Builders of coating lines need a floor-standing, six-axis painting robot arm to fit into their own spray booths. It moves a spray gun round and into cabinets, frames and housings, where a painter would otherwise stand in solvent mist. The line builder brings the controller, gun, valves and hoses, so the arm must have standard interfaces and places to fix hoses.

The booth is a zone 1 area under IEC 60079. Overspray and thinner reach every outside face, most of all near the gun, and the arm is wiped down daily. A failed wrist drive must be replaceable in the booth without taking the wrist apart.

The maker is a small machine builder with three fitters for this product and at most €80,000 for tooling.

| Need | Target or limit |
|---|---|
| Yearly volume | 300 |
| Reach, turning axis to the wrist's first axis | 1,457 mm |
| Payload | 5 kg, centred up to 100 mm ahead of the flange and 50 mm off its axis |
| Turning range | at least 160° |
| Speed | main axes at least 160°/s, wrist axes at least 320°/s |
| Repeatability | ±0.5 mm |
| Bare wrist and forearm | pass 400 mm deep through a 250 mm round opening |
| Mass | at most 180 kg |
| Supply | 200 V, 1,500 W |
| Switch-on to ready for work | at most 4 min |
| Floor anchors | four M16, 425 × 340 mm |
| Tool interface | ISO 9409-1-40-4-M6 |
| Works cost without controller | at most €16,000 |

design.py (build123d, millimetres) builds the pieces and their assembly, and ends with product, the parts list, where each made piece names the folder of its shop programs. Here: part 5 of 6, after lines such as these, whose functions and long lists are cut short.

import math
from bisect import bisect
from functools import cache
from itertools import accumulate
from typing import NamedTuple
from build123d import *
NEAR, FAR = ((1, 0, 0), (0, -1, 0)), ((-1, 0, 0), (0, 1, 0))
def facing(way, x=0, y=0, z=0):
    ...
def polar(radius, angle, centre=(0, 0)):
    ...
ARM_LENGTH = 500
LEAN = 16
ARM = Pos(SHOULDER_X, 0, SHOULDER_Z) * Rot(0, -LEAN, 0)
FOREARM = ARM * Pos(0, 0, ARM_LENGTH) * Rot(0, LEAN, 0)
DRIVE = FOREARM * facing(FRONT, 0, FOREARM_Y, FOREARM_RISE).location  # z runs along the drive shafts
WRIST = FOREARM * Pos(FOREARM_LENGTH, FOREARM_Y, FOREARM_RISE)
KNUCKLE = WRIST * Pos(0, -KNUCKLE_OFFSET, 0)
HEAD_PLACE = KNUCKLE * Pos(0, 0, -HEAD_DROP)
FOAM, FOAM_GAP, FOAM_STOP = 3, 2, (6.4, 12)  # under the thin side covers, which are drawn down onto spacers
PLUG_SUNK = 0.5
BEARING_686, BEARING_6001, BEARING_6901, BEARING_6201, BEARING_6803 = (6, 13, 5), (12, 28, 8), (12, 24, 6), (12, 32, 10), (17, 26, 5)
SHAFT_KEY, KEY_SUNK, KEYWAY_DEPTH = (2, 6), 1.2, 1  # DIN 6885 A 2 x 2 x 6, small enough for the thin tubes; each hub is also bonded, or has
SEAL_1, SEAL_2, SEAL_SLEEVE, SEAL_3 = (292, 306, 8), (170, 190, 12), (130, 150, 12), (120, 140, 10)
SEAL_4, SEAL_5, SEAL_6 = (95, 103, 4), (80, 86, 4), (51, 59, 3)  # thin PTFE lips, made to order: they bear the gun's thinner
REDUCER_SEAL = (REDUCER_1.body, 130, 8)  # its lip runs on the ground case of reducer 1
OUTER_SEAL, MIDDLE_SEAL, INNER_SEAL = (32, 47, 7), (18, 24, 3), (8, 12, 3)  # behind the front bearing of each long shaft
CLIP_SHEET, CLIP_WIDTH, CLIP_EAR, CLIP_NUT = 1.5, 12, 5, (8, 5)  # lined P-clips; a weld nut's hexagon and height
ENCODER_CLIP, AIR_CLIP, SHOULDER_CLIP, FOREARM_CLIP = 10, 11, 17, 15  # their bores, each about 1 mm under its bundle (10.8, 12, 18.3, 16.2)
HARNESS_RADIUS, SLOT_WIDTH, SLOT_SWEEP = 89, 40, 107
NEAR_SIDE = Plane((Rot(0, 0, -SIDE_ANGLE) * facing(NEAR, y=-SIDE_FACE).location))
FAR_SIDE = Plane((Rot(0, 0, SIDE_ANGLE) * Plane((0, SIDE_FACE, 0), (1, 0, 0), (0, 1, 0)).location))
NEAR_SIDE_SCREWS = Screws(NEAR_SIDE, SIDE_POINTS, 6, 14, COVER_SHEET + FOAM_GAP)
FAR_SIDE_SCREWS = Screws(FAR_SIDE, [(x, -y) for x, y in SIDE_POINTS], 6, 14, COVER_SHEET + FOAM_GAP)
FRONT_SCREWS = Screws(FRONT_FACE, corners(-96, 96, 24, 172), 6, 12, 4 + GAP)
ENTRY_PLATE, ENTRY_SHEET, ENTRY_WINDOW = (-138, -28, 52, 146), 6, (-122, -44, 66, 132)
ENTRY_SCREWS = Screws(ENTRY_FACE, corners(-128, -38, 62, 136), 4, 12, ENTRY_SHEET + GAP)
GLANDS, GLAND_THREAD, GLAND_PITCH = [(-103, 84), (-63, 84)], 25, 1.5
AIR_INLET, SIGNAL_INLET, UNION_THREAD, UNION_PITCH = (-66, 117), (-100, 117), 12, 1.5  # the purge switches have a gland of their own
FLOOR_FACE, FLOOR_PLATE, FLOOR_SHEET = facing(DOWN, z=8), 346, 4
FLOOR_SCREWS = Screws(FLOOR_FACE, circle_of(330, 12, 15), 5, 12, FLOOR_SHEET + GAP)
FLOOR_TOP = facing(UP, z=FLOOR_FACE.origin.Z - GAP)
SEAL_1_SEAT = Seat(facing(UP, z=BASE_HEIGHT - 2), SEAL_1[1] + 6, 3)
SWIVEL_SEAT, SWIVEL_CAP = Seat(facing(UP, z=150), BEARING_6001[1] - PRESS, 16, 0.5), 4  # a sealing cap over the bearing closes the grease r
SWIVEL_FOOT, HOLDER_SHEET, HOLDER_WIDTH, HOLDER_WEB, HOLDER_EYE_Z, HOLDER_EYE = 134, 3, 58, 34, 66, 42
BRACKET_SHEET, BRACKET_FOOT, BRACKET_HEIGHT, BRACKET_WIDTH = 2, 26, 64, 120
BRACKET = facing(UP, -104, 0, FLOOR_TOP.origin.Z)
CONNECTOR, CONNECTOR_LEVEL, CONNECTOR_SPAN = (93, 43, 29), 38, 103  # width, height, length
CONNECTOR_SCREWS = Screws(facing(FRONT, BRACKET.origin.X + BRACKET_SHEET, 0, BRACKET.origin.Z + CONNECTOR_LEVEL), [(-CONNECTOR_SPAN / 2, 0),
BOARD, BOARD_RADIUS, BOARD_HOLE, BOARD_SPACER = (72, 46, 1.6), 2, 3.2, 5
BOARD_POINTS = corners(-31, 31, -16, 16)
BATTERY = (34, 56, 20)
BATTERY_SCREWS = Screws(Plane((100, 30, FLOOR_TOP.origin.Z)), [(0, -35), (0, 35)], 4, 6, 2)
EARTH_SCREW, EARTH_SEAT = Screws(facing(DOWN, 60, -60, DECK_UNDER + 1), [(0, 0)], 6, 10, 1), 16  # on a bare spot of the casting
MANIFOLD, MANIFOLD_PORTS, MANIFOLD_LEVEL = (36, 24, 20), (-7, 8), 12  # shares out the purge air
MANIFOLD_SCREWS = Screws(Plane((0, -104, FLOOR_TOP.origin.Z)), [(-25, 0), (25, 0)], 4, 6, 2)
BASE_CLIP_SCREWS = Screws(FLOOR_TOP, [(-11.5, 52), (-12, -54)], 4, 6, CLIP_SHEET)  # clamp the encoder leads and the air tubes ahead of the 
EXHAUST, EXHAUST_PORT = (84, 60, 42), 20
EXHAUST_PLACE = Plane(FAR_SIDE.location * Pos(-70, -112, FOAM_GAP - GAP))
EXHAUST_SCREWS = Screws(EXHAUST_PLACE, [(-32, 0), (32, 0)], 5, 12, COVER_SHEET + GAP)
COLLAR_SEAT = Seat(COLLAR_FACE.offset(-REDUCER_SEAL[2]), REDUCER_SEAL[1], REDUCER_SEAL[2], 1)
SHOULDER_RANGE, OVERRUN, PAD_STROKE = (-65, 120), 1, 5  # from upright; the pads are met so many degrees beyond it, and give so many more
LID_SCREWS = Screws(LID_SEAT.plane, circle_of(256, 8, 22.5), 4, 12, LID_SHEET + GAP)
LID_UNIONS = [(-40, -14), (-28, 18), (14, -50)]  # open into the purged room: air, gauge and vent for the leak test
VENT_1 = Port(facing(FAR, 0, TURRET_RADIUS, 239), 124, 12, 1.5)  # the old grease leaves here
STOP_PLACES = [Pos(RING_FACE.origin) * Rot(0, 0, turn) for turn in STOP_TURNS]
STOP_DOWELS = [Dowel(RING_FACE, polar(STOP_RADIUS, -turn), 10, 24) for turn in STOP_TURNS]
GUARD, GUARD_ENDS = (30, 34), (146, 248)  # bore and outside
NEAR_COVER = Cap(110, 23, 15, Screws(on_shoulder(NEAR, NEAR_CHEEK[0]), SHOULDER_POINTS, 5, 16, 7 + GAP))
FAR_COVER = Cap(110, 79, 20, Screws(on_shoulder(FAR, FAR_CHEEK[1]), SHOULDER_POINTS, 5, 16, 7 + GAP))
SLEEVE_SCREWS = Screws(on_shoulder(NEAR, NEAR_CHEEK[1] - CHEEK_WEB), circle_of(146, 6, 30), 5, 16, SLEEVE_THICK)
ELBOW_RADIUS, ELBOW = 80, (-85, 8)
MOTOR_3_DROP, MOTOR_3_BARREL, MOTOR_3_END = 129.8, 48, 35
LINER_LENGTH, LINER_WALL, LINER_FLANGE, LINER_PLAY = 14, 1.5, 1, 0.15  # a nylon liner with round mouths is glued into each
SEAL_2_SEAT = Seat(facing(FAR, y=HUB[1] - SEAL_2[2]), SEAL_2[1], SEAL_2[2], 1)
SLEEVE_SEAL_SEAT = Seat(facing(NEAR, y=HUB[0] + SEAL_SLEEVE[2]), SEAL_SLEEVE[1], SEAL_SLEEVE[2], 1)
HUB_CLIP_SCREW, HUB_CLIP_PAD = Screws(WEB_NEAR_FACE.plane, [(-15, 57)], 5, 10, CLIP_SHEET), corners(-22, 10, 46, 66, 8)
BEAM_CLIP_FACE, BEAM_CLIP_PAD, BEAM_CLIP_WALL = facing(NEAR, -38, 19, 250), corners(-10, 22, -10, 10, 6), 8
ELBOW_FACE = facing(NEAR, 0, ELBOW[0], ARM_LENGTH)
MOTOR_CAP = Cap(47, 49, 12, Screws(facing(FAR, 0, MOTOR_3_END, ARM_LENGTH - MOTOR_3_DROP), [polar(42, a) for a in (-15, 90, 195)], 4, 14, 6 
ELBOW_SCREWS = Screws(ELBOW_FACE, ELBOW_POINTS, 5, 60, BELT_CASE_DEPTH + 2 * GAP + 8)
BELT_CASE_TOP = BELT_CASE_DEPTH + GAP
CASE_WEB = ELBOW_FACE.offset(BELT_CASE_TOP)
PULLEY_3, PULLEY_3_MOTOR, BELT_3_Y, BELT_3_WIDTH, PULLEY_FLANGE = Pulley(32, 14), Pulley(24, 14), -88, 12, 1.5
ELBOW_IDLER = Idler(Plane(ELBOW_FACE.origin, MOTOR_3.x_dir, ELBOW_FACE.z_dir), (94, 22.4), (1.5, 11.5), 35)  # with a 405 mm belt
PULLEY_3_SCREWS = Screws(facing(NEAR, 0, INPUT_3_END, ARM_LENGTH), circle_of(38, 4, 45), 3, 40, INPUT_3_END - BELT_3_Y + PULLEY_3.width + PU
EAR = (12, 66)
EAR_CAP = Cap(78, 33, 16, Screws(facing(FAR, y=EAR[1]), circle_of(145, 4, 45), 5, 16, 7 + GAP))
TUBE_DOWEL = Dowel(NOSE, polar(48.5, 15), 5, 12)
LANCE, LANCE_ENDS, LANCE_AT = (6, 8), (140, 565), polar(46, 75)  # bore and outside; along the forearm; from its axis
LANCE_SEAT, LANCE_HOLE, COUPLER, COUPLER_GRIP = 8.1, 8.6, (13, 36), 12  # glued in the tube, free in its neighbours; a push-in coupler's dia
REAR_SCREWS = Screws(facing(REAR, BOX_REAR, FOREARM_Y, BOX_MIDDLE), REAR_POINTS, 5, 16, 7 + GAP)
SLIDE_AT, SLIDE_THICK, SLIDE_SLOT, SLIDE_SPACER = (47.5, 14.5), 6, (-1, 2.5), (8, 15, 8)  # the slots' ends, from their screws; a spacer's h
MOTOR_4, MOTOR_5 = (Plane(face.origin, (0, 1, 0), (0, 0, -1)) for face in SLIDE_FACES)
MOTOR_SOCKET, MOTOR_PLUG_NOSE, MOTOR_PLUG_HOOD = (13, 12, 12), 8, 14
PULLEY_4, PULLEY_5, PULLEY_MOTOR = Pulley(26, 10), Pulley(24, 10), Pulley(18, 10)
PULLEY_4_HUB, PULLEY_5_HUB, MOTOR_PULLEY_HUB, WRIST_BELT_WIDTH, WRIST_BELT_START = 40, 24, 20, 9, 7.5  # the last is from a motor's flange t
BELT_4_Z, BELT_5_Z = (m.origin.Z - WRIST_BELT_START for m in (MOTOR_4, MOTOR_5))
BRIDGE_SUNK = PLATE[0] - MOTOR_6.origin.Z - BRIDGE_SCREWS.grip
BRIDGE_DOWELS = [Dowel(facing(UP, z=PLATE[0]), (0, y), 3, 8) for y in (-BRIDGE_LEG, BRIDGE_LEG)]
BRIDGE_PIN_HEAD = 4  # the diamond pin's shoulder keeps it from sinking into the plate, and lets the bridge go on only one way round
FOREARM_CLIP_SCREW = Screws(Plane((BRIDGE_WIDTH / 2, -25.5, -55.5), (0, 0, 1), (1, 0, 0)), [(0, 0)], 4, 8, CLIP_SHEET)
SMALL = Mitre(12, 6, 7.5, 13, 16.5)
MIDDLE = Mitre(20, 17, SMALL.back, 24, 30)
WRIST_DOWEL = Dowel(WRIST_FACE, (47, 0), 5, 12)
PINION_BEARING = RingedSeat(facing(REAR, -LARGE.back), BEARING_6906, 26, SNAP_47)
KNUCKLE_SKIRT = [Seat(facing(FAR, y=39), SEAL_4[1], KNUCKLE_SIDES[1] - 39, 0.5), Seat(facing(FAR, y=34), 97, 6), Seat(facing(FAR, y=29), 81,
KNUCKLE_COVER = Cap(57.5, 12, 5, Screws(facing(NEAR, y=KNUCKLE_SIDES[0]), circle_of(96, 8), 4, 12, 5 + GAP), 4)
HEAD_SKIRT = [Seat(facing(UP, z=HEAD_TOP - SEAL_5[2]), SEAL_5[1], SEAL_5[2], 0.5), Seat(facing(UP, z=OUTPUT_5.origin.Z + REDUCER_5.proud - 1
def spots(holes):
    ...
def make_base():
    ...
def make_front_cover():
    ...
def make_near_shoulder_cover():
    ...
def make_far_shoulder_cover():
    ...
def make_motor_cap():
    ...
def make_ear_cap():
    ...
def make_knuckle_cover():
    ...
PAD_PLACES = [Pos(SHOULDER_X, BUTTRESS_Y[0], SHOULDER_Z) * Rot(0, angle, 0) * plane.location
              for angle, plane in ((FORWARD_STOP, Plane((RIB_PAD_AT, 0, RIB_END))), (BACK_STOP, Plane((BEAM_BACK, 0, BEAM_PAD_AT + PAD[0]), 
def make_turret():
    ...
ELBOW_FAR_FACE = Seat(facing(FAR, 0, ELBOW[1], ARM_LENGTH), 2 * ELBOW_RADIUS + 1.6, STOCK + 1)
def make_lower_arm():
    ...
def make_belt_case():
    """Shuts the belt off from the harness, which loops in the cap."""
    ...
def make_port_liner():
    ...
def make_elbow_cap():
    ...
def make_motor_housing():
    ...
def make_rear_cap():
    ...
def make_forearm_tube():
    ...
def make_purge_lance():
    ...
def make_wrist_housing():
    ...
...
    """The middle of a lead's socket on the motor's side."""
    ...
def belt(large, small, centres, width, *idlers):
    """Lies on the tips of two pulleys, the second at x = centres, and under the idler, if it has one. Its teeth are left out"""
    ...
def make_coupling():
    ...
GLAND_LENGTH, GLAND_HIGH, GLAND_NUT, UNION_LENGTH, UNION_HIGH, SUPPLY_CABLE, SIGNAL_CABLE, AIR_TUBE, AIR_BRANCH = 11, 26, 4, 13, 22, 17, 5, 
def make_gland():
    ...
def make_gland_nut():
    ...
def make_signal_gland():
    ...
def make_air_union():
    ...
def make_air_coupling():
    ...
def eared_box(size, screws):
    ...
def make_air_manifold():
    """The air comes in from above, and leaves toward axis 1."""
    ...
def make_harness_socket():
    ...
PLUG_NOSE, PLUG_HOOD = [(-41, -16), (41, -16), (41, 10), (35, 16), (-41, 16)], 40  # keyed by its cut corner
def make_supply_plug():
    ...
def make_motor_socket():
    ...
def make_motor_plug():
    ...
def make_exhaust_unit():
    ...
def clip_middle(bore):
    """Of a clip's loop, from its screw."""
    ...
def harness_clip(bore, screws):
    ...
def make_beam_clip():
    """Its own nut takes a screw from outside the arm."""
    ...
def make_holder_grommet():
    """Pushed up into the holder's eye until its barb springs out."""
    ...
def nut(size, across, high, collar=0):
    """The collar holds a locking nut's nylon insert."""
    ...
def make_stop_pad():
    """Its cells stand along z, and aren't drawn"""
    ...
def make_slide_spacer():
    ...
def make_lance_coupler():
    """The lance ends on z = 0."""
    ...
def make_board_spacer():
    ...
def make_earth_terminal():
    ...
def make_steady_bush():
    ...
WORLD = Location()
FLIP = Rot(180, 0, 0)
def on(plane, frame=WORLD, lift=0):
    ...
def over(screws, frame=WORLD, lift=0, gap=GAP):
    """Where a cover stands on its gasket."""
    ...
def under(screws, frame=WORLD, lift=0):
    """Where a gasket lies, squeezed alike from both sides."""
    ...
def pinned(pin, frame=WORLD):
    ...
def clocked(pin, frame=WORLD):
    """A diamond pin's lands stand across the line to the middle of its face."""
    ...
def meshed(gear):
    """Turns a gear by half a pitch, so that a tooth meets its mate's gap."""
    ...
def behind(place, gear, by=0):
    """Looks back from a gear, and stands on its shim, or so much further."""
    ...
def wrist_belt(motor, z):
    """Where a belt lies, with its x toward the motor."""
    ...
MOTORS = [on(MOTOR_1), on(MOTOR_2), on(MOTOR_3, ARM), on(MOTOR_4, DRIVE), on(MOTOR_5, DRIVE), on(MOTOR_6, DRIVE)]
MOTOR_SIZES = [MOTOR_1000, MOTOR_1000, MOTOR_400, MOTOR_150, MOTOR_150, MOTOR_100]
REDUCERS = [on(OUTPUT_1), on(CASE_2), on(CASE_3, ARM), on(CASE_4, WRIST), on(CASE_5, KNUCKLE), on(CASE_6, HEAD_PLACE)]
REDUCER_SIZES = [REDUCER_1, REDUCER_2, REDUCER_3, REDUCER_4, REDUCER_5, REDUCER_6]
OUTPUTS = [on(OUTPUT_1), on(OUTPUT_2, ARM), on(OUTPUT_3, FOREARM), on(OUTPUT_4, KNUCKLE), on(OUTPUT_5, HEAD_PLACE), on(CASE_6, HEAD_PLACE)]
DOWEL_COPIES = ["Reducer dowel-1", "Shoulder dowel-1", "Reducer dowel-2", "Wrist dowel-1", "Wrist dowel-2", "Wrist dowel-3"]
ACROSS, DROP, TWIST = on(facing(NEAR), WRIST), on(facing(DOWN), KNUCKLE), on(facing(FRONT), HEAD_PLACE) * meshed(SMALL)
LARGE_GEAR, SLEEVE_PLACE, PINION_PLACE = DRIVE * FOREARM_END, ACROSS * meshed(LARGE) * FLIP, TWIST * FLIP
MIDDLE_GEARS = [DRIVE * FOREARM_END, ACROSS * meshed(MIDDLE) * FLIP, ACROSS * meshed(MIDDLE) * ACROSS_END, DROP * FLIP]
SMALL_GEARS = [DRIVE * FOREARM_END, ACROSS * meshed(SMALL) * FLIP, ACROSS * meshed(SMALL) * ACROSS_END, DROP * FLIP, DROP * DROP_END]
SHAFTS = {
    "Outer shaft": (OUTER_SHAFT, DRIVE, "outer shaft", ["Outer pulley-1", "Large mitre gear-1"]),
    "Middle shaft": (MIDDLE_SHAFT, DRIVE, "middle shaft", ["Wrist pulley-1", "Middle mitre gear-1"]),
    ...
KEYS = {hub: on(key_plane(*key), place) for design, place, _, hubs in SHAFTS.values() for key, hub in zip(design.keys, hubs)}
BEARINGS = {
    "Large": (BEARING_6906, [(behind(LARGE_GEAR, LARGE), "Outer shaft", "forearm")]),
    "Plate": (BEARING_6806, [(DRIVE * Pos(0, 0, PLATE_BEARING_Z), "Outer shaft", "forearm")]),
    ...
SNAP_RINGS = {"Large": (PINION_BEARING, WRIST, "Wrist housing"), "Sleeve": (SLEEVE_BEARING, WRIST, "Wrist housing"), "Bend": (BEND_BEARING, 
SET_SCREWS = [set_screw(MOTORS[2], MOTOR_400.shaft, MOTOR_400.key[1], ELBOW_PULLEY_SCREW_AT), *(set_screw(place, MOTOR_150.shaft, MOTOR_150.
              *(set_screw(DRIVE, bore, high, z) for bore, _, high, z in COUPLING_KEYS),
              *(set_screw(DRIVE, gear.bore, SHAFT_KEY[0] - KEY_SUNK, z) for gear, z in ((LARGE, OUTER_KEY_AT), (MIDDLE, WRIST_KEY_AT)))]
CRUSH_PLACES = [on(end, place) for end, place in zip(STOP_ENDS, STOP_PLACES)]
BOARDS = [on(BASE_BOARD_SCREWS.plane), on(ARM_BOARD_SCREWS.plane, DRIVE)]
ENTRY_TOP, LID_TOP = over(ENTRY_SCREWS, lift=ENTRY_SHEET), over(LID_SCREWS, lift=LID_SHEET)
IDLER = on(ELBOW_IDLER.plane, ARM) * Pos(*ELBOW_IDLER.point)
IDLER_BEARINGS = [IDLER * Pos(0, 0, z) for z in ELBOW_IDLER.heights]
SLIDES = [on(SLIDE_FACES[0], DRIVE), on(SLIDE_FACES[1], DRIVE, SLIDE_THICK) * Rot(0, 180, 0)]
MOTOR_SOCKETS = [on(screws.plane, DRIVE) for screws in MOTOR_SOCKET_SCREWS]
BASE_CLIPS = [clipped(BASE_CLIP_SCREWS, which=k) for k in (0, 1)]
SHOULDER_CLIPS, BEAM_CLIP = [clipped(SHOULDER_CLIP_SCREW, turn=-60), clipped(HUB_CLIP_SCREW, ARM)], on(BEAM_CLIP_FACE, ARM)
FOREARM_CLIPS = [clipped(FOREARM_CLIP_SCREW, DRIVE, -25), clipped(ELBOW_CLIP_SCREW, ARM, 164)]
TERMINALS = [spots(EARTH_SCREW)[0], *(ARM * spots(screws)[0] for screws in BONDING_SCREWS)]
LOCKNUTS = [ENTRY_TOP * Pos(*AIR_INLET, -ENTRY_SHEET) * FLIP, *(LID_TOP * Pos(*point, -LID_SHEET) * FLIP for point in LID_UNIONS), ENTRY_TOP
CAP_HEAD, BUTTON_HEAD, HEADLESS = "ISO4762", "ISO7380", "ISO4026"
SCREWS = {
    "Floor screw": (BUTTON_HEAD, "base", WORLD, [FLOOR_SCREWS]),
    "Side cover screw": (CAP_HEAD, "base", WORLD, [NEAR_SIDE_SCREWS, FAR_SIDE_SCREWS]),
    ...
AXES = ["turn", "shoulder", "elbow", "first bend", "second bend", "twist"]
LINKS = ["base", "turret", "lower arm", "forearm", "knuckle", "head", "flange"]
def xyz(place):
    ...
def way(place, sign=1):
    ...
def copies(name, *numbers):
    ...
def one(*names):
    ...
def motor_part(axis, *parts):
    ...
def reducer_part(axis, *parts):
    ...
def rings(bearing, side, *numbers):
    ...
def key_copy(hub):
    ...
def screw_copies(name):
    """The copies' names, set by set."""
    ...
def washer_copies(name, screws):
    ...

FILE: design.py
def joins():
    pressed = [one("Far hub seal", "Lower arm"), one("Near hub seal", "Lower arm"), one("Elbow seal", "Lower arm"), one("Knuckle seal", "Knuckle"), one("Head seal", "Head"), one("Flange seal", "Tool flange"),
               one("Turret seal", "Turret"), one("Swivel cap", "Base"), one("Tube dowel", "Forearm tube"), ["Tube dowel-2", "Wrist housing-1"],
               one("Swivel bearing outer ring", "Base"), one("Swivel bearing inner ring", "Swivel pin"), one("Reducer seal", "Turret"), one("Lance coupler", "Purge lance"),
               one("Outer shaft seal", "Wrist housing"), one("Middle shaft seal", "Outer shaft"), one("Inner shaft seal", "Middle shaft")]
    pressed += [[pin, *reducer_part(axis, "output")] for axis, pin in enumerate(DOWEL_COPIES, 1)]
    pressed += [[pin, *one(seat)] for pins, seat in ((copies("Stop dowel", 1, 2), "Turret"), (one("Bridge dowel", "Bridge pin"), "Drive plate")) for pin in pins]
    # The screwed metal faces (reducers, motors, cup, sleeve, both ends of the tube) are also wetted with flange sealant, which no join names
    glued = [one("Guard tube", "Turret"), one("Elbow tube", "Motor housing"), one("Seal track", "Motor housing"), one("Purge lance", "Forearm tube"), one("Port liner", "Lower arm"), ["Port liner-2", "Belt case-1"]]
    glued += [[pad, "Turret-1"] for pad in copies("Stop pad", 1, 2)]
    glued += [[race, "Elbow idler post-1"] for race in rings("Idler", "inner", 1, 2)]
    glued += [[*rings("Middle", "outer", 2), "Outer shaft-1"], [*rings("Small", "outer", 2), "Middle shaft-1"]]
    glued += [[part, *one(name)] for name, (_, _, _, hubs) in SHAFTS.items() for hub in hubs for part in (hub, key_copy(hub)) if part not in one("Coupling", "Outer pulley", "Wrist pulley")]
    bonded = rings("Knuckle", "inner", 1) + rings("Middle", "inner", 5) + rings("Small", "inner", 7) + rings("Sleeve", "inner", 1) + rings("Twist", "inner", 1)  # no hub clamps these to a shoulder
    for name, (_, listed) in BEARINGS.items():
        for race, (_, inside, _) in zip(rings(name, "inner", *range(1, len(listed) + 1)), listed):
            (glued if race in bonded else pressed).append([race, *one(inside)])
    snapped = [one("Holder grommet", "Cable holder"), one("Supply plug", "Harness socket"), one("Motor plug", "Motor socket"), ["Motor plug-2", "Motor socket-2"]]  # the supply plug's locking lever isn't drawn
    snapped += [one("Steady bush", "Inner shaft")]
    snapped += [one(f"{name} snap ring", casting) for name, (_, _, casting) in SNAP_RINGS.items()]
    return [[*pair, how] for how, pairs in (("press", pressed), ("glue", glued), ("snap", snapped)) for pair in pairs]


def hinge(name, parent, body, place, sign=1, **more):
    return {"name": name, "type": "hinge", "on": parent, "moves": body, "at": xyz(place), "axis": way(place, sign), **more}


def joints():
    # The controller's ranges. Axes 1 and 2 have stops a few degrees further on; the elbow and the wrist have none.
    # The wrist has an interference zone, which the controller enforces: with the first bend between -155 and -25 degrees, or beyond 205, the head lies beside
    # the wrist housing, and the second bend goes no further than -10. The bare flange then stays 4 mm clear; a gun widens the zone by its own outline.
    ranges = [[-90, 90], [LEAN + end for end in SHOULDER_RANGE], [-57, 111], [-260, 260], [-140, 140], [-260, 260]]
    signs = [1, -1, -1, 1, 1, 1]  # the shoulder counts forward, the elbow upward
    axes = [hinge(name, LINKS[k], LINKS[k + 1], OUTPUTS[k], signs[k], range=ranges[k]) for k, name in enumerate(AXES)]
    shafts = [("rotor 1", "turret", MOTORS[0], -1), ("rotor 2", "turret", MOTORS[1], -1), ("rotor 3", "lower arm", MOTORS[2], 1), ("input 3", "lower arm", REDUCERS[2], -1),
              ("rotor 4", "forearm", MOTORS[3], -1), ("outer shaft", "forearm", DRIVE, 1), ("input 4", "forearm", REDUCERS[3], 1),
              ("rotor 5", "forearm", MOTORS[4], -1), ("middle shaft", "forearm", DRIVE, 1), ("cross tube", "forearm", REDUCERS[3], 1), ("input 5", "knuckle", REDUCERS[4], 1),
              ("rotor 6", "forearm", DRIVE, 1), ("cross shaft", "forearm", REDUCERS[3], 1), ("drop shaft", "knuckle", REDUCERS[4], 1), ("input 6", "head", REDUCERS[5], 1)]
    shafts += [("idler 3", "lower arm", IDLER, 1)]
    holder = hinge("holder", "base", "holder", on(SWIVEL_SEAT.plane))
    return axes + [hinge(name, parent, name, place, sign) for name, parent, place, sign in shafts] + [holder]


def couples():
    inputs = [("rotor 1", 1, "output"), ("rotor 2", 1, "output"), ("input 3", -1, "output"), ("input 4", -1, "output"), ("input 5", -1, "output"), ("input 6", -1, "output")]
    reduced = [{"follows": name, "drive": AXES[k], "ratio": sign * REDUCER_SIZES[k].ratio, "between": reducer_part(k + 1, "input", mate), "unit": True} for k, (name, sign, mate) in enumerate(inputs)]
    # The wrist is a differential: a shaft that passes through a bend turns by that bend's angle besides, and the controller adds it to the later motors.
    mitres = [("outer shaft", "input 4", one("Large mitre gear", "Wave sleeve")), ("cross tube", "input 5", copies("Middle mitre gear", 3, 4)), ("middle shaft", "cross tube", copies("Middle mitre gear", 1, 2)),
              ("drop shaft", "input 6", ["Small mitre gear-5", "Twist pinion-1"]), ("cross shaft", "drop shaft", copies("Small mitre gear", 3, 4)), ("rotor 6", "cross shaft", copies("Small mitre gear", 1, 2))]
    meshes = [{"follows": follows, "drive": drive, "ratio": 1, "between": pair} for follows, drive, pair in mitres]
    return reduced + meshes + [
        {"follows": "rotor 3", "drive": "input 3", "between": one("Elbow motor pulley", "Elbow pulley"), "belt": "Elbow belt-1"},
        {"follows": "idler 3", "drive": "input 3", "between": rings("Idler", "outer", 1) + one("Elbow pulley"), "belt": "Elbow belt-1", "crossed": True},
        {"follows": "rotor 4", "drive": "outer shaft", "between": one("Wrist motor pulley", "Outer pulley"), "belt": "Outer belt-1"},
        {"follows": "rotor 5", "drive": "middle shaft", "between": ["Wrist motor pulley-2", "Wrist pulley-1"], "belt": "Wrist belt-1"},
    ]


def drives():
    # rated and peak N m, degrees a second: what the reducer bears, or the motor gives through it at 80% (60% in the wrist), whichever is less
    ratings = [(245, 612, 180), (355, 1000, 180), (140, 400, 180), (17, 39, 360), (11, 23, 400), (3.7, 12, 500)]
    listed = [{"joint": name, "by": motor_part(k + 1, "stator", "rotor"), "rated": rated, "peak": peak, "speed": speed, "brake": True} for k, (name, (rated, peak, speed)) in enumerate(zip(AXES, ratings))]
    listed[4]["with"], listed[5]["with"] = AXES[3], AXES[4]
    return listed


def put(names, side=None, travel=0):
    return {"put": names} | ({"from": side, "travel": travel} if side else {})


def group(name, side, travel, *steps):
    """Builds the steps aside, and brings them in as one."""
    flat = [step for item in steps for step in (item if isinstance(item, list) else [item])]
    return [{"group": name, "steps": flat}, put([f"@{name}"], side, travel)]


def drive_in(name, which=0, over=5):
    _, _, frame, sets = SCREWS[name]
    side, screws = way(on(sets[which].plane, frame)), screw_copies(name)[which]
    return [put(names, side, sets[which].length + over) for names in (washer_copies(name, screws), screws) if names]


def tighten(*numbers):
    return [put(copies("Set screw", n), way(SET_SCREWS[n - 1]), 12) for n in numbers]


def plugs(name):
    return [step for which in range(len(SCREWS[name][3])) for step in drive_in(name, which)]


def key_in(hub, *then):
    """A key that lies inside a tube is lifted out of its seat, and then drawn along the shaft."""
    return {"put": [key_copy(hub)], "path": [way(KEYS[hub], KEY_SUNK + 0.2), *then]} if then else put([key_copy(hub)], way(KEYS[hub]), 3)


def cover(gasket, lid, screws, which=0):
    _, _, frame, sets = SCREWS[screws]
    side = way(on(sets[which].plane, frame))
    return [put([gasket], side, 200), put(one(lid), side, 200), *drive_in(screws, which, 60)]


def bearing(name, number, side=None, travel=0):
    return put(rings(name, "outer", number) + rings(name, "inner", number), side, travel)


def motor(axis, side=None, travel=0):
    return put(motor_part(axis, "stator", "rotor", "brake", "encoder"), side, travel)


def reducer(axis, side, travel):
    """Its pin is pressed in on the bench, where an anvil bears the back of the output."""
    return group(f"reducer {axis}", side, travel, put(reducer_part(axis, "case", "output", "input")), put([DOWEL_COPIES[axis - 1]], way(OUTPUTS[axis - 1]), 20))

def order():
    up, down, far, near, front, rear = [0, 0, 1], [0, 0, -1], [0, 1, 0], [0, -1, 0], [1, 0, 0], [-1, 0, 0]
    entry, exhaust = way(on(NEAR_SIDE)), way(on(FAR_SIDE))

    def mitre(size, number, side, *then):
        gear = f"{size} mitre gear-{number}"
        return [put(copies(f"{size} shim", number), side, 40), key_in(gear, *then), put([gear], side, 40)]

    def on_slide(n):
        return group(f"motor {n + 3}", rear, 220, put(copies("Motor slide", n)), motor(n + 3, front, 30), drive_in("Small motor screw", n - 1),
                     put(copies("Motor socket", n), rear, 10), drive_in("Motor socket screw", n - 1)) + drive_in("Slide screw", n - 1)

    def in_arm(*move):
        return [round(c, 3) for c in Plane(ARM).from_local_coords(move) - ARM.position]

    # The beam's clip comes in through the barrel of motor 3.
    beam_clip = {"put": one("Beam clip"), "path": [in_arm(0, -15, 0), in_arm(28, 0, ARM_LENGTH - MOTOR_3_DROP - BEAM_CLIP_FACE.origin.Z), in_arm(0, 70, 0)]}
    hub_clip = {"put": copies("Shoulder clip", 2), "path": [in_arm(0, -15, 0), in_arm(0, 0, -45), in_arm(0, -100, 0)]}
    coupling_screws = [{"put": copies("Set screw", n), "path": [way(SET_SCREWS[n - 1], 20), [0, 0, 20], [-60, 0, 0]]} for n in (4, 5)]
    elbow_belt = {"put": one("Elbow belt"), "in_place": "wound"}  # an endless belt, laid slack over its pulleys before the idler goes on

    steps = [
        put(one("Base")), bearing("Swivel", 1, up, 100), put(one("Swivel pin"), up, 100), put(one("Swivel cap"), up, 100), put(one("Cable holder"), down, 150), drive_in("Holder screw"), put(one("Holder grommet"), down, 20),
        put(one("Earth terminal"), down, 20), drive_in("Earth screw"), plugs("Base plug"),
        reducer(1, up, 100), drive_in("Case 1 screw"),
        group("turret", up, 150, put(one("Turret")), put(one("Guard tube"), down, 40), put(one("Turret seal"), down, 100), put(one("Reducer seal"), down, 20), put(copies("Stop dowel", 1, 2), down, 20),
              *(group(f"stop {n}", down, 20, put(copies("Stop block", n)), put(copies("Crush cup", n), way(place), 10), drive_in("Crush screw", n - 1, 40)) for n, place in enumerate(CRUSH_PLACES, 1)), drive_in("Stop screw"),
              bearing("Turret", 1, down, 100), drive_in("Inner ring screw"), *(put(copies("Stop pad", n), way(place), 10) for n, place in enumerate(PAD_PLACES, 1)), drive_in("Test plug"), drive_in("Eye plug"), put(one("Turret plug"), far, 20)),
        drive_in("Output 1 screw"), drive_in("Outer ring screw"), motor(1, up, 260), drive_in("Large motor screw"),

        group("lower arm", way(ARM), 260, put(one("Lower arm")), put(one("Far hub seal"), far, 20), put(one("Near hub seal"), near, 20), plugs("Hub plug"),
              beam_clip, drive_in("Beam clip screw"), put(one("Port liner"), near, 20), put(copies("Earth terminal", 2), near, 20), drive_in("Bonding screw")),
        group("shoulder drive", far, 200, put(one("Shoulder cup")), plugs("Cup plug"), reducer(2, near, 50), drive_in("Case 2 screw"), motor(2, far, 90), drive_in("Large motor screw", 1)),
        drive_in("Cup screw"), drive_in("Output 2 screw"), hub_clip, drive_in("Hub clip screw"),
        put(one("Seal sleeve"), near, 90), drive_in("Shoulder screw"), put(one("Shoulder clip"), near, 50), drive_in("Shoulder screw", 3),

        reducer(3, far, 130), drive_in("Case 3 screw"), put(one("Elbow seal"), far, 50), motor(3, far, 160), drive_in("Elbow motor screw"),
        put(one("Elbow pulley"), near, 40), drive_in("Pulley screw"), put(one("Elbow motor pulley"), near, 40), tighten(1), elbow_belt,
        group("elbow idler", near, 60, put(one("Elbow idler post")), bearing("Idler", 2, far, 30), bearing("Idler", 1, far, 30)), drive_in("Elbow idler screw"),
        group("motor housing", far, 240, put(one("Motor housing")), put(one("Elbow tube"), near, 40), put(one("Seal track"), near, 160), drive_in("Blanking screw")), drive_in("Output 3 screw"),

        # The wrist, its tube and the three long shafts are one unit, meshed, greased and sealed on the bench, which comes off as one.
        group("wrist", front, 230, put(one("Wrist housing")), plugs("Wrist plug"), put(copies("Tube dowel", 2), rear, 20),
              group("long shafts", rear, 190, put(one("Outer shaft")), bearing("Large", 1, front, 40), mitre("Large", 1, front),
                    group("middle shaft", front, 660, put(one("Middle shaft")), put(one("Middle shaft seal"), front, 30), bearing("Middle", 2, front, 30), mitre("Middle", 1, front)), bearing("Middle", 1, rear, 30),
                    group("inner shaft", front, 680, put(one("Inner shaft")), put(one("Steady bush"), front, 340), put(one("Inner shaft seal"), front, 30), bearing("Small", 2, front, 30), mitre("Small", 1, front)),
                    bearing("Small", 1, rear, 30)),
              put(one("Large snap ring"), rear, 630), put(one("Outer shaft seal"), rear, 630),
              group("forearm tube", rear, 610, put(one("Forearm tube")), put(one("Purge lance"), front, 320), put(one("Tube dowel"), rear, 20)), drive_in("Wrist screw"), bearing("Plate", 1, rear, 60),
              group("first bend", near, 70, put(one("Wave sleeve")), put(one("Sleeve shim"), near, 50), bearing("Sleeve", 1, near, 50), key_in("Reducer 4 input-1"),
                    group("cross tube", far, 80, put(one("Cross tube")), bearing("Middle", 3, far, 30), mitre("Middle", 2, far)), bearing("Middle", 4, near, 30),
                    group("cross shaft", far, 90, put(one("Cross shaft")), bearing("Small", 3, far, 30), mitre("Small", 2, far)), bearing("Small", 4, near, 30)),
              put(one("Sleeve snap ring"), near, 60), reducer(4, near, 60), drive_in("Case 4 screw"), put(copies("Large shim", 3), near, 30), bearing("Knuckle", 1, near, 30),
              mitre("Middle", 3, near, [0, -30, 0]), mitre("Small", 3, near, [0, -20, 0]),
              group("knuckle", near, 70, put(one("Knuckle")), put(one("Knuckle seal"), far, 20), plugs("Knuckle plug")), drive_in("Output 4 screw"),
              group("second bend", down, 80, put(one("Bend tube")), bearing("Bend", 1, up, 40), mitre("Middle", 4, up), key_in("Reducer 5 input-1"),
                    group("drop shaft", up, 120, put(one("Drop shaft")), bearing("Small", 5, up, 30), mitre("Small", 4, up)), bearing("Small", 6, down, 30)),
              put(one("Bend snap ring"), down, 80), reducer(5, down, 80), drive_in("Case 5 screw"), put(copies("Middle shim", 6), down, 50), bearing("Middle", 5, down, 50),
              mitre("Small", 5, down),
              group("head", down, 70, put(one("Head")), put(one("Head seal"), up, 20), plugs("Head plug")), drive_in("Output 5 screw"),
              group("twist", front, 50, put(one("Twist pinion")), put(one("Twist shim"), front, 50), bearing("Twist", 1, front, 50), key_in("Reducer 6 input-1")),
              put(one("Twist snap ring"), front, 50), reducer(6, front, 50), drive_in("Case 6 screw"), bearing("Small", 7, front, 20),
              group("flange", front, 30, put(one("Tool flange")), put(one("Flange seal"), rear, 20)), drive_in("Flange screw"),
              cover("Knuckle gasket-1", "Knuckle cover", "Knuckle cover screw")),
        drive_in("Tube screw"), put(one("Lance coupler"), rear, 20),

        # All of the wrist's drive goes in, and comes out, through the rear of the motor housing.
        group("drive plate", rear, 100, put(one("Drive plate")), put(one("Bridge dowel", "Bridge pin"), rear, 10), put(copies("Slide spacer", 1, 2, 3), rear, 12)), drive_in("Plate screw"),
        put(copies("Large shim", 2), rear, 60), key_in("Outer pulley-1"), put(one("Outer pulley"), rear, 60), tighten(6),
        on_slide(1), put(one("Outer belt"), rear, 50), put(one("Wrist motor pulley"), rear, 30), tighten(2),
        put(copies("Middle shim", 5), rear, 40), key_in("Wrist pulley-1"), put(one("Wrist pulley"), rear, 40), tighten(7),
        on_slide(2), put(one("Wrist belt"), rear, 40), put(copies("Wrist motor pulley", 2), rear, 30), tighten(3), key_in("Coupling-1"), put(one("Coupling"), rear, 30),
        group("bridge", rear, 90, put(one("Motor bridge")), motor(6, rear, 40), drive_in("Small motor screw", 2), put(copies("Board spacer", 5, 6, 7, 8), up, 60), put(copies("Encoder board", 2), up, 60),
              drive_in("Arm board screw"), put(one("Forearm clip"), far, 30), drive_in("Clip screw")),
        drive_in("Bridge screw", over=BRIDGE_SUNK), coupling_screws, put(copies("Motor plug", 1, 2), rear, 20),

        group("floor plate", down, 80, put(one("Floor plate")), put(one("Floor gasket"), up, 20), put(one("Connector bracket"), up, 20), drive_in("Bracket screw"), put(one("Harness socket"), front, 40), drive_in("Socket screw"),
              put(copies("Socket nut", 1, 2), rear, 15), put(one("Supply plug"), rear, 30), put(one("Air manifold"), up, 20), drive_in("Bracket screw", 2),
              put(one("Battery"), up, 20), drive_in("Bracket screw", 1), put(copies("Board spacer", 1, 2, 3, 4), up, 60), put(one("Encoder board"), up, 60), drive_in("Base board screw"),
              put(one("Encoder clip", "Air clip"), up, 20), drive_in("Bracket screw", 3)),
        drive_in("Floor screw"),
        put(copies("Side gasket", 2), exhaust, 60), put(copies("Cover spacer", 5, 6, 7, 8), exhaust, 20),
        group("far side cover", exhaust, 100, put(one("Far side cover")), put(one("Exhaust gasket"), way(on(FAR_SIDE), -1), 20), put(one("Exhaust unit"), way(on(FAR_SIDE), -1), 40), drive_in("Exhaust screw")),
        drive_in("Side cover screw", 1),
        put(one("Side gasket"), entry, 60), put(copies("Cover spacer", 1, 2, 3, 4), entry, 20), put(one("Near side cover"), entry, 60), drive_in("Side cover screw"), put(one("Entry gasket"), entry, 20),
        group("entry plate", entry, 60, put(one("Entry plate")), put(copies("Cable gland", 1, 2) + one("Air union", "Signal gland"), entry, 20),
              put(copies("Gland nut", 1, 2) + copies("Union nut", 1, 5), way(on(NEAR_SIDE), -1), 20)), drive_in("Entry screw"),
        cover("Front gasket-1", "Front cover", "Front cover screw"),
        put(one("Lid gasket"), up, 30), group("lid", up, 60, put(one("Turret lid")), put(copies("Air coupling", 1, 2, 3), up, 20), put(copies("Union nut", 2, 3, 4), down, 20)), drive_in("Lid screw", over=60),
        cover("Shoulder gasket-1", "Near shoulder cover", "Shoulder screw", 1), cover("Shoulder gasket-2", "Far shoulder cover", "Shoulder screw", 2),
        put(one("Elbow gasket"), near, 100),
        group("belt case", near, 100, put(one("Belt case")), put(copies("Port liner", 2), near, 20), put(copies("Earth terminal", 3), near, 20), drive_in("Bonding screw", 1)),
        put(copies("Forearm clip", 2), near, 20), drive_in("Elbow clip screw"), cover("Elbow gasket-2", "Elbow cap", "Elbow cap screw"), cover("Motor cap gasket-1", "Motor cap", "Motor cap screw"),
        cover("Ear gasket-1", "Ear cap", "Forearm cap screw"), cover("Rear gasket-1", "Rear cap", "Forearm cap screw", 1),
    ]
    return group("robot", None, 0, *steps)[0]["steps"]


X, Y, Z = Vector(1, 0, 0), Vector(0, 1, 0), Vector(0, 0, 1)
FRAMES = {"base": WORLD, "turret": WORLD, "lower arm": ARM, "forearm": FOREARM}
# The cores' diameters, and their places in the bundle up to the turret, up to the branch to motor 3, and beyond it
CORES = {"air": AIR_TUBE, "encoders 4 to 6": 7, "motor 4": 5, "motor 5": 5, "motor 6": 5, "motor 3": 6, "encoder 3": 5, "motor 1": 7.5, "encoder 1": 5, "motor 2": 7.5, "encoder 2": 5, "shoulder air": AIR_BRANCH}
TWELVE = [(-3.9, 0), (3.9, 0), (-2.7, 6.7), (2.7, 6.2), (0, -5.4), (5.6, -6.5), (-5.2, -6.6), (9.5, 4.8), (0, 11.3), (-9.2, 5.8), (0, -10.8), (-10.2, -2)]
SEVEN = [(-1.5, 4.9), (5.3, 1.8), (-6.6, 0.9), (-0.6, -1.5), (-5.3, -3.9), (4.1, -4.6), (-1.1, -6.5)]
FIVE = [(-4, -1), (4.5, -1), (-2.1, 5.2), (2.9, 4.8), (0.7, -5.6)]
SOCKET_BACK, PLUG_MIDDLE, CONNECTOR_Z = CONNECTOR_SCREWS.plane.origin.X + CONNECTOR[2], BRACKET.origin.X - PLUG_HOOD / 2, CONNECTOR_SCREWS.plane.origin.Z


def through_clip(body, place, bore, width, sign=1):
    """The way's points on both sides of a clip."""
    plane = Plane(FRAMES[body].inverse() * place * Pos(clip_middle(bore)))
    return [(body, plane.origin + plane.y_dir * side * sign * CLIP_WIDTH / 2, plane.y_dir * sign, width) for side in (-1, 1)]


# The bundle's way: body, point, heading, the direction of its width. It is clamped on both sides of every joint, and bends and twists freely only between two clamps.
# To change the elbow's belt, the forearm's four plugs are pulled under the rear cap and its leads drawn back through the elbow.
# A spare battery on the forearm's board keeps the wrist's encoders counting meanwhile
IN_BASE = [
    ("base", (SOCKET_BACK, 0, CONNECTOR_Z), X, Y), ("base", (-37, 0, 35), X, Y), ("base", (0, 0, HOLDER_EYE_Z + 1), Z, Y), ("turret", (-HARNESS_RADIUS / 2, 0, 107), -X, Y),
    ("turret", (-HARNESS_RADIUS, 0, GUARD_ENDS[0] + 1), Z, Y), ("turret", (-HARNESS_RADIUS, 0, GUARD_ENDS[1]), Z, Y),
]
TO_BEAM = [
    ("turret", (-82, -60, 345), (0.35, -0.6, 0.72), Y), ("turret", (-15, -110, 409), (0.9, -0.25, 0.35), Y), ("turret", (50, -117, 422), X, Y), ("turret", (180, -123, 422), X, Y),
    *through_clip("turret", SHOULDER_CLIPS[0], SHOULDER_CLIP, Y), ("turret", (321, -153, 457), (0.95, 0.25, -0.15), (0.1, 0.1, 1)), ("turret", (353, -152, 474), (0.45, -0.1, 0.9), (-0.9, 0.2, 0.5)),
    ("lower arm", (27, -128, 18), (-0.85, 0.45, -0.3), (-0.5, -0.7, 0.4)), *through_clip("lower arm", SHOULDER_CLIPS[1], SHOULDER_CLIP, -X), ("lower arm", (-4, -67, 112), Z, -X), ("lower arm", (-14, -32, 185), (-0.15, 0.8, 1), -X),
    *through_clip("lower arm", BEAM_CLIP, SHOULDER_CLIP, -X),
]
TO_FOREARM = [
    ("lower arm", (-42, -8, 335), (-0.05, -0.4, 0.9), -X), ("lower arm", (-43, -39, 389), (0.1, -0.75, 0.7), -X), ("lower arm", (-36, -77, 410), (0, -1, 0.05), -X), ("lower arm", (-36, -96, 407), (0.05, -0.95, -0.25), (-1, 0, -0.3)),
    *through_clip("lower arm", FOREARM_CLIPS[1], FOREARM_CLIP, -X, -1), ("lower arm", (-15, -141, 478), (0.55, -0.1, 0.85), -X), ("lower arm", (1, -113, 503), Y, (-0.9, 0, 0.5)),
    ("forearm", (0, 14, 0), Y, -X), ("forearm", (2, 36, 40), (-0.05, -0.55, 0.85), -X), ("forearm", (-5, 41, 86), (-0.45, 0.65, 0.6), (-0.8, 0.1, -0.6)), *through_clip("forearm", FOREARM_CLIPS[0], FOREARM_CLIP, -X, -1),
]
TRUNK = [(*point, places) for points, places in ((IN_BASE, TWELVE), (TO_BEAM, SEVEN), (TO_FOREARM, FIVE)) for point in points]
AT_SOCKET, AT_HOLDER, IN_TURRET, IN_ARM = 0, 2, len(IN_BASE), len(IN_BASE + TO_BEAM)
SHOULDER_NOZZLE = (256, 170, 436)  # where the thin air tube ends, behind motor 2
HEADERS, HEADER_HEIGHT = {"supply": (-10, -11), "battery": (17, -11), 1: (-17, 12), 2: (0, 12), 3: (17, 12)}, 9


def stop(body, point, heading, frame=None):
    place = frame or FRAMES[body]
    return [body, xyz(place * Pos(point)), way(place * Plane((0, 0, 0), z_dir=heading).location)]


def in_trunk(name, first=AT_SOCKET, last=None):
    stops = []
    for body, point, heading, width, places in TRUNK[first:last]:
        heading, (u, v) = Vector(heading).normalized(), places[list(CORES).index(name)]
        width = (Vector(width) - heading * heading.dot(Vector(width))).normalized()
        stops.append(stop(body, Vector(point) + width * u + heading.cross(width) * v, heading))
    return stops


def at_header(board, name, sign=1, aside=0):
    x, y = HEADERS[name]
    return stop(["base", "forearm"][board], (x + aside, y, BOARD_SPACER + BOARD[2] + HEADER_HEIGHT), Z * sign, BOARDS[board])


def at_motor(axis, encoder):
    body = LINKS[min(axis, 4) - (axis > 1)]
    return stop(body, outlet(MOTOR_SIZES[axis - 1], encoder) + Z * 7, -Z, MOTORS[axis - 1])


def beside_motor(axis, encoder, ahead):
    body, point, heading = at_motor(axis, encoder)
    return stop(body, Vector(point) - Vector(heading) * ahead, heading, WORLD)


def cables():
    def in_drive(point, heading):
        return stop("forearm", point, heading, DRIVE)

    def at_socket(n, z):
        return stop("forearm", (0, 0, z), -Z, MOTOR_SOCKETS[n])

    def in_base_clip(n, bore, aside, up, sign):
        middle = clip_middle(bore) + (aside, 0, up)
        return [stop("base", middle + Y * side * sign * CLIP_WIDTH / 2, Y * sign, BASE_CLIPS[n]) for side in (-1, 1)]

    def entering(point, *levels):
        return [stop("base", (*point, z), -Z, ENTRY_TOP) for z in levels]

    def from_board(n):
        bow = [((-1, 93, 38), (0.55, -0.7, -0.45)), ((0, 83, 34), (0, -0.7, -0.75)), ((2, 95, 38), (-0.55, -0.75, -0.35))][n - 1]
        clamped = in_base_clip(0, ENCODER_CLIP, *polar(2.9, 330 - 120 * n), -1)
        return [at_header(0, n), stop("base", *bow), *clamped, *in_trunk(f"encoder {n}", AT_HOLDER, IN_ARM if n == 3 else IN_TURRET)]

    def from_manifold(port):
        return [stop("base", (MANIFOLD_PORTS[port], MANIFOLD[1] / 2, MANIFOLD_LEVEL), Y, on(MANIFOLD_SCREWS.plane)), *in_base_clip(1, AIR_CLIP, (-AIR_BRANCH / 2, AIR_TUBE / 2)[port], 0, 1)]

    def to_shoulder(z):
        return [stop("turret", (-72, 68, z - 90), (0.4, 0.5, 0.75)), stop("turret", (40, 86, z - 10), (1, 0, 0.25)), stop("turret", (200, 88, z + 12), (1, 0, 0.55))]

    def lead(d, through, finish="black rubber"):
        return {"d": d, "finish": finish, "through": through}

    harness = {
        "shoulder air": [*from_manifold(1), *in_trunk("shoulder air", AT_HOLDER, IN_TURRET), *to_shoulder(404), stop("turret", (250, 108, 432), (0.5, 0.85, 0.1)), stop("turret", SHOULDER_NOZZLE, Y)],
        "air": [*from_manifold(0), *in_trunk("air", AT_HOLDER),
                in_drive((30, 40, -38), Y), in_drive((12, 75, -6), (-0.45, 0.1, 1)), in_drive((6, 68, 45), (0, -0.3, 1)), in_drive((*LANCE_AT, LANCE_ENDS[0] + COUPLER_GRIP - COUPLER[1]), Z)],
        "motor 1": [*in_trunk("motor 1", last=IN_TURRET), stop("turret", (-58, 58, 296), (0.8, 0.3, 0.45)), at_motor(1, False)],
        "encoder 1": [*from_board(1), stop("turret", (-55, 66, 300), (0.8, 0.3, 0.45)), beside_motor(1, True, 25), at_motor(1, True)],
        "motor 2": [*in_trunk("motor 2", last=IN_TURRET), *to_shoulder(420), at_motor(2, False)],
        "encoder 2": [*from_board(2), *to_shoulder(412), beside_motor(2, True, 30), at_motor(2, True)],
        "motor 3": [*in_trunk("motor 3", last=IN_ARM), stop("lower arm", (-9, -16, 296), (0.25, -0.55, 0.8)), beside_motor(3, False, 12), at_motor(3, False)],
        "encoder 3": [*from_board(3), stop("lower arm", (2, -14, 296), (0.2, -0.6, 0.75)), beside_motor(3, True, 40), at_motor(3, True)],
        "motor 4": [*in_trunk("motor 4"), in_drive((30, 46, -50), Y), in_drive((0, 72, -54), -X), at_socket(0, MOTOR_SOCKET[2] + MOTOR_PLUG_HOOD)],
        "motor 5": [*in_trunk("motor 5"), in_drive((44, 28, -60), (0.2, 1, -0.1)), at_socket(1, MOTOR_SOCKET[2] + MOTOR_PLUG_HOOD)],
        "motor 6": [*in_trunk("motor 6"), in_drive((38, 4, -66), (0.2, 0.35, -0.9)), in_drive((38, 0, -93), (-0.1, -0.2, -0.95)), at_motor(6, False)],
        "encoders 4 to 6": [*in_trunk("encoders 4 to 6"), in_drive((37, 18, -51), (0.05, 1, 0.1)), in_drive((36, 61, -39), (-0.1, 1, 0.05)), in_drive((11, 81, -36), (-1, -0.1, 0.05)), at_header(1, "supply", -1)],
    }
    listed = [lead(CORES[name], through, "blue plastic" if "air" in name else "black rubber") for name, through in harness.items()]
    listed += [
        lead(AIR_TUBE, [*entering(AIR_INLET, 0, -UNION_LENGTH), stop("base", (-60, -112, 106), (1, 0.1, -0.2)), stop("base", (0, 0, MANIFOLD[2]), -Z, on(MANIFOLD_SCREWS.plane))], "blue plastic"),
        *(lead(5, [at_socket(n, 0), at_socket(n, -30), beside_motor(4 + n, False, 10), at_motor(4 + n, False)]) for n in (0, 1)),
        lead(3, [stop("lower arm", (0, 4, 3), (0, 0.7, 0.7), TERMINALS[1]), *(stop("lower arm", (-37, -99.5, z), Z, on(CASE_WEB, ARM)) for z in (-LINER_LENGTH, LINER_FLANGE)),
                 stop("lower arm", (-27, -107, 13), (0.8, -0.6, 0), on(CASE_WEB, ARM)), stop("lower arm", (-3, 3, 3), (0.6, -0.45, -0.65), TERMINALS[2])], "yellow plastic"),
        lead(5, [at_header(1, 3), in_drive((-2, 74, 10), (-0.35, -0.1, 0.95)), beside_motor(4, True, 50), at_motor(4, True)]),
        lead(5, [at_header(1, 2), in_drive((5, 72, -5), (-0.2, -0.2, 0.95)), in_drive((10, 64, 30), (0.3, -0.25, 0.95)), in_drive((45, 53, 73), (0.45, -0.25, 0.85)), at_motor(5, True)]),
        lead(5, [at_header(1, 1), in_drive((13, 73, -58), -Z), in_drive((26, 32, -92), (0.2, -1, -0.4)), beside_motor(6, True, 20), at_motor(6, True)]),
        lead(7, [stop("base", (SOCKET_BACK, 20, CONNECTOR_Z + 6), X), stop("base", (-38, 52, 52), (0.5, 1, 0)), at_header(0, "supply", -1)]),
        *(lead(2, [at_header(0, "battery", aside=side * 1.25), stop("base", (58, 66 + side * 2, 48), (1, -0.5, 0)), stop("base", (side * 6, 10, BATTERY[2]), -Z, on(BATTERY_SCREWS.plane))], finish)
          for side, finish in ((-1, "red plastic"), (1, "black plastic"))),
        lead(SIGNAL_CABLE, [stop("base", (-186, -306, 50), (-0.1, 0.75, 0.65)), *entering(SIGNAL_INLET, GLAND_HIGH + 4, 0, -UNION_LENGTH), stop("base", (-175, -40, 105), (-0.2, 1, -0.2)), stop("base", (-165, 70, 58), (0.3, 1, -0.1)),
                            stop("base", (0, EXHAUST[1] / 2, -EXHAUST[2] / 2), -Y, on(EXHAUST_PLACE))], "light grey rubber"),
        lead(4, [stop("base", (SOCKET_BACK, -20, CONNECTOR_Z - 8), X), stop("base", (-40, -52, 52), (0.6, -1, 0.3)), stop("base", (45, -70, 100), (0.4, 0, 1)), stop("base", (0, 0, 3), -Z, on(EARTH_SCREW.plane))], "yellow plastic"),
    ]
    for (x, y), d, end in zip([*GLANDS, AIR_INLET], (SUPPLY_CABLE, SUPPLY_CABLE, AIR_TUBE), ((-172, -320, 22), (-146, -330, 26), (-156, -326, 50))):
        outside = [stop("base", end, (-0.1, 0.75, 0.65)), *entering((x, y), GLAND_HIGH + 4, 0)]
        inside = [stop("base", (PLUG_MIDDLE + (x - sum(ENTRY_PLATE[:2]) / 2) / 2, -CONNECTOR[0] / 2, CONNECTOR_Z), Y)] if d == SUPPLY_CABLE else []
        listed.append(lead(d, outside + inside, "light grey rubber"))
    return listed


if __name__ == "__main__":
    side_gasket, shoulder_gasket, elbow_gasket, encoder_board = make_side_gasket(), make_shoulder_gasket(), make_elbow_gasket(), make_encoder_board()
    small_gear, middle_gear = make_small_mitre_gear(), make_middle_mitre_gear()
    stop_block, stop_pad, board_spacer, gland, gland_nut = make_stop_block(), make_stop_pad(), make_board_spacer(), make_gland(), make_gland_nut()
    air_union, air_coupling, crush_cup, key = make_air_union(), make_air_coupling(), make_crush_cup(), make_key()
    earth_terminal, port_liner, shoulder_clip, forearm_clip = make_earth_terminal(), make_port_liner(), harness_clip(SHOULDER_CLIP, HUB_CLIP_SCREW), harness_clip(FOREARM_CLIP, FOREARM_CLIP_SCREW)
    motor_slide, slide_spacer, motor_pulley, motor_socket, motor_plug = make_motor_slide(), make_slide_spacer(), make_wrist_motor_pulley(), make_motor_socket(), make_motor_plug()
    assembly = Compound(children=[
        WORLD * make_base(),  # Base-1
        under(FRONT_SCREWS) * make_front_gasket(),  # Front gasket-1
        over(FRONT_SCREWS) * make_front_cover(),  # Front cover-1
        on(NEAR_SIDE, lift=(FOAM_GAP - FOAM) / 2) * side_gasket,  # Side gasket-1
        on(FAR_SIDE, lift=(FOAM_GAP + FOAM) / 2) * FLIP * side_gasket,  # Side gasket-2
        *[spot * ring(*FOAM_STOP, 0, FOAM_GAP) for screws in (NEAR_SIDE_SCREWS, FAR_SIDE_SCREWS) for spot in spots(screws)],  # Cover spacer
        over(NEAR_SIDE_SCREWS, gap=FOAM_GAP) * make_near_side_cover(),  # Near side cover-1
        over(FAR_SIDE_SCREWS, gap=FOAM_GAP) * make_far_side_cover(),  # Far side cover-1
        under(ENTRY_SCREWS) * make_entry_gasket(),  # Entry gasket-1
        over(ENTRY_SCREWS) * make_entry_plate(),  # Entry plate-1
        *[ENTRY_TOP * Pos(*point) * gland for point in GLANDS],  # Cable gland
        *[ENTRY_TOP * Pos(*point, -ENTRY_SHEET) * FLIP * gland_nut for point in GLANDS],  # Gland nut
        ENTRY_TOP * Pos(*AIR_INLET) * air_union,  # Air union-1
        ENTRY_TOP * Pos(*SIGNAL_INLET) * make_signal_gland(),  # Signal gland-1
        *[place * nut(UNION_THREAD, 18, 6) for place in LOCKNUTS],  # Union nut
        on(MANIFOLD_SCREWS.plane) * make_air_manifold(),  # Air manifold-1
        under(EXHAUST_SCREWS) * make_exhaust_gasket(),  # Exhaust gasket-1
        on(EXHAUST_PLACE) * make_exhaust_unit(),  # Exhaust unit-1
        under(FLOOR_SCREWS) * make_floor_gasket(),  # Floor gasket-1
        on(FLOOR_TOP, lift=-FLOOR_SHEET) * make_floor_plate(),  # Floor plate-1
        on(BRACKET) * make_connector_bracket(),  # Connector bracket-1
        on(CONNECTOR_SCREWS.plane) * make_harness_socket(),  # Harness socket-1
        *[spot * Pos(0, 0, -BRACKET_SHEET) * FLIP * nut(CONNECTOR_SCREWS.size, 7, 3.2, 1.8) for spot in spots(CONNECTOR_SCREWS)],  # Socket nut
        on(CONNECTOR_SCREWS.plane) * make_supply_plug(),  # Supply plug-1
        *[place * earth_terminal for place in TERMINALS],  # Earth terminal
        BASE_CLIPS[0] * harness_clip(ENCODER_CLIP, BASE_CLIP_SCREWS),  # Encoder clip-1
        BASE_CLIPS[1] * harness_clip(AIR_CLIP, BASE_CLIP_SCREWS),  # Air clip-1
        on(BATTERY_SCREWS.plane) * eared_box(BATTERY, BATTERY_SCREWS),  # Battery-1
        *[place * Pos(0, 0, BOARD_SPACER) * encoder_board for place in BOARDS],  # Encoder board
        *[place * Pos(*point) * board_spacer for place in BOARDS for point in BOARD_POINTS],  # Board spacer
        on(SWIVEL_SEAT.plane) * bearing_outer(BEARING_6001),  # Swivel bearing outer ring-1
        on(SWIVEL_SEAT.plane) * bearing_inner(BEARING_6001),  # Swivel bearing inner ring-1
        WORLD * make_swivel_pin(),  # Swivel pin-1
        on(SWIVEL_SEAT.plane, lift=SWIVEL_SEAT.depth - SWIVEL_CAP) * make_swivel_cap(),  # Swivel cap-1
        WORLD * make_cable_holder(),  # Cable holder-1
        Pos(0, 0, HOLDER_EYE_Z) * make_holder_grommet(),  # Holder grommet-1
        WORLD * make_ring_outer(),  # Turret bearing outer ring-1
        WORLD * make_ring_inner(),  # Turret bearing inner ring-1
        on(SEAL_1_SEAT.plane) * make_ring_seal(),  # Turret seal-1

        WORLD * make_turret(),  # Turret-1
        on(COLLAR_SEAT.plane) * lip_seal(REDUCER_SEAL),  # Reducer seal-1
        Pos(-HARNESS_RADIUS, 0) * make_guard_tube(),  # Guard tube-1
        *[place * stop_block for place in STOP_PLACES],  # Stop block
        *[pinned(pin) * dowel(pin.d, pin.length) for pin in STOP_DOWELS],  # Stop dowel
        *[place * crush_cup for place in CRUSH_PLACES],  # Crush cup
        on(VENT_1.plane, lift=-PLUG_SUNK) * screw(HEADLESS, VENT_1.size, VENT_1.size),  # Turret plug-1
        under(LID_SCREWS) * make_lid_gasket(),  # Lid gasket-1
        over(LID_SCREWS) * make_turret_lid(),  # Turret lid-1
        *[LID_TOP * Pos(*point) * air_coupling for point in LID_UNIONS],  # Air coupling
        *[place * stop_pad for place in PAD_PLACES],  # Stop pad
        on(CUP_PLACE) * make_shoulder_cup(),  # Shoulder cup-1
        on(SLEEVE_SCREWS.plane) * make_seal_sleeve(),  # Seal sleeve-1
        *[place * shoulder_clip for place in SHOULDER_CLIPS],  # Shoulder clip
        *[under(cap.screws) * shoulder_gasket for cap in (NEAR_COVER, FAR_COVER)],  # Shoulder gasket
        over(NEAR_COVER.screws) * make_near_shoulder_cover(),  # Near shoulder cover-1
        over(FAR_COVER.screws) * make_far_shoulder_cover(),  # Far shoulder cover-1

        ARM * make_lower_arm(),  # Lower arm-1
        BEAM_CLIP * make_beam_clip(),  # Beam clip-1
        *[on(plane, ARM) * port_liner for plane in (ELBOW_FACE, CASE_WEB)],  # Port liner

        on(SEAL_2_SEAT.plane, ARM) * lip_seal(SEAL_2),  # Far hub seal-1
        on(SLEEVE_SEAL_SEAT.plane, ARM) * lip_seal(SEAL_SLEEVE),  # Near hub seal-1
        on(ELBOW_FAR_FACE.plane, ARM, -SEAL_3[2]) * lip_seal(SEAL_3),  # Elbow seal-1
        on(PULLEY_3_SCREWS.plane, ARM) * make_elbow_pulley(),  # Elbow pulley-1
        MOTORS[2] * make_elbow_motor_pulley(),  # Elbow motor pulley-1
        on(ELBOW_IDLER.plane, ARM, ELBOW[0] - BELT_3_Y + PULLEY_FLANGE + 1) * belt(PULLEY_3, PULLEY_3_MOTOR, MOTOR_3_DROP, BELT_3_WIDTH, ELBOW_IDLER),  # Elbow belt-1
        IDLER * make_elbow_idler_post(),  # Elbow idler post-1
        *[place * bearing_outer(BEARING_6201) for place in IDLER_BEARINGS],  # Idler bearing outer ring
        *[place * bearing_inner(BEARING_6201) for place in IDLER_BEARINGS],  # Idler bearing inner ring
        *[under(ELBOW_SCREWS, ARM, lift) * elbow_gasket for lift in (0, BELT_CASE_TOP)],  # Elbow gasket
        over(ELBOW_SCREWS, ARM) * make_belt_case(),  # Belt case-1
        over(ELBOW_SCREWS, ARM, BELT_CASE_TOP) * make_elbow_cap(),  # Elbow cap-1
        under(MOTOR_CAP.screws, ARM) * make_motor_cap_gasket(),  # Motor cap gasket-1
        over(MOTOR_CAP.screws, ARM) * make_motor_cap(),  # Motor cap-1

        FOREARM * make_motor_housing(),  # Motor housing-1
        on(facing(FAR), FOREARM) * make_elbow_tube(),  # Elbow tube-1
        on(facing(NEAR, y=EAR[0]), FOREARM) * make_seal_track(),  # Seal track-1
        under(EAR_CAP.screws, FOREARM) * make_ear_gasket(),  # Ear gasket-1
        over(EAR_CAP.screws, FOREARM) * make_ear_cap(),  # Ear cap-1
        under(REAR_SCREWS, FOREARM) * make_rear_gasket(),  # Rear gasket-1
        over(REAR_SCREWS, FOREARM) * make_rear_cap(),  # Rear cap-1
        DRIVE * make_forearm_tube(),  # Forearm tube-1
        DRIVE * Pos(*LANCE_AT) * make_purge_lance(),  # Purge lance-1
        DRIVE * Pos(*LANCE_AT, LANCE_ENDS[0]) * make_lance_coupler(),  # Lance coupler-1
        *[pinned(pin, frame) * dowel(pin.d, pin.length) for pin, frame in ((TUBE_DOWEL, FOREARM), (WRIST_DOWEL, WRIST))],  # Tube dowel
        DRIVE * make_drive_plate(),  # Drive plate-1
        DRIVE * make_motor_bridge(),  # Motor bridge-1
        pinned(BRIDGE_DOWELS[0], DRIVE) * dowel(*BRIDGE_DOWELS[0][2:]),  # Bridge dowel-1
        clocked(BRIDGE_DOWELS[1], DRIVE) * Pos(0, 0, BRIDGE_DOWELS[1].length) * FLIP * diamond_pin(*BRIDGE_DOWELS[1][2:], BRIDGE_PIN_HEAD),  # Bridge pin-1
        *[place * motor_slide for place in SLIDES],  # Motor slide
        *[DRIVE * spot * slide_spacer for spot in spots(PLATE_TAPS[2])],  # Slide spacer
        *[place * motor_pulley for place in MOTORS[3:5]],  # Wrist motor pulley
        DRIVE * make_outer_pulley(),  # Outer pulley-1
        wrist_belt(MOTOR_4, BELT_4_Z) * belt(PULLEY_4, PULLEY_MOTOR, math.hypot(*SLIDE_AT), WRIST_BELT_WIDTH),  # Outer belt-1
        DRIVE * make_wrist_pulley(),  # Wrist pulley-1
        wrist_belt(MOTOR_5, BELT_5_Z) * belt(PULLEY_5, PULLEY_MOTOR, math.hypot(*SLIDE_AT), WRIST_BELT_WIDTH),  # Wrist belt-1
        *[place * forearm_clip for place in FOREARM_CLIPS],  # Forearm clip
        *[place * motor_socket for place in MOTOR_SOCKETS],  # Motor socket
        *[place * motor_plug for place in MOTOR_SOCKETS],  # Motor plug
        DRIVE * make_coupling(),  # Coupling-1
        DRIVE * make_outer_shaft(),  # Outer shaft-1
        DRIVE * make_middle_shaft(),  # Middle shaft-1
        DRIVE * make_inner_shaft(),  # Inner shaft-1
        DRIVE * Pos(0, 0, BUSH_Z) * make_steady_bush(),  # Steady bush-1
        on(PINION_BEARING.groove.plane, WRIST, PINION_BEARING.groove.depth) * lip_seal(OUTER_SEAL),  # Outer shaft seal-1
        behind(MIDDLE_GEARS[0], MIDDLE, BEARING_6803[2]) * lip_seal(MIDDLE_SEAL),  # Middle shaft seal-1
        behind(SMALL_GEARS[0], SMALL, BEARING_686[2]) * lip_seal(INNER_SEAL),  # Inner shaft seal-1

        WRIST * make_wrist_housing(),  # Wrist housing-1
        SLEEVE_PLACE * make_wave_sleeve(),  # Wave sleeve-1
        ACROSS * meshed(MIDDLE) * make_cross_tube(),  # Cross tube-1
        ACROSS * meshed(SMALL) * make_cross_shaft(),  # Cross shaft-1
        KNUCKLE * make_knuckle(),  # Knuckle-1
        on(KNUCKLE_SKIRT[0].plane, KNUCKLE) * lip_seal(SEAL_4),  # Knuckle seal-1
        under(KNUCKLE_COVER.screws, KNUCKLE) * make_knuckle_gasket(),  # Knuckle gasket-1
        over(KNUCKLE_COVER.screws, KNUCKLE) * make_knuckle_cover(),  # Knuckle cover-1
        DROP * make_bend_tube(),  # Bend tube-1
        DROP * make_drop_shaft(),  # Drop shaft-1
        HEAD_PLACE * make_head(),  # Head-1
        PINION_PLACE * make_twist_pinion(),  # Twist pinion-1
        on(HEAD_SKIRT[0].plane, HEAD_PLACE) * lip_seal(SEAL_5),  # Head seal-1
        OUTPUTS[5] * make_tool_flange(),  # Tool flange-1
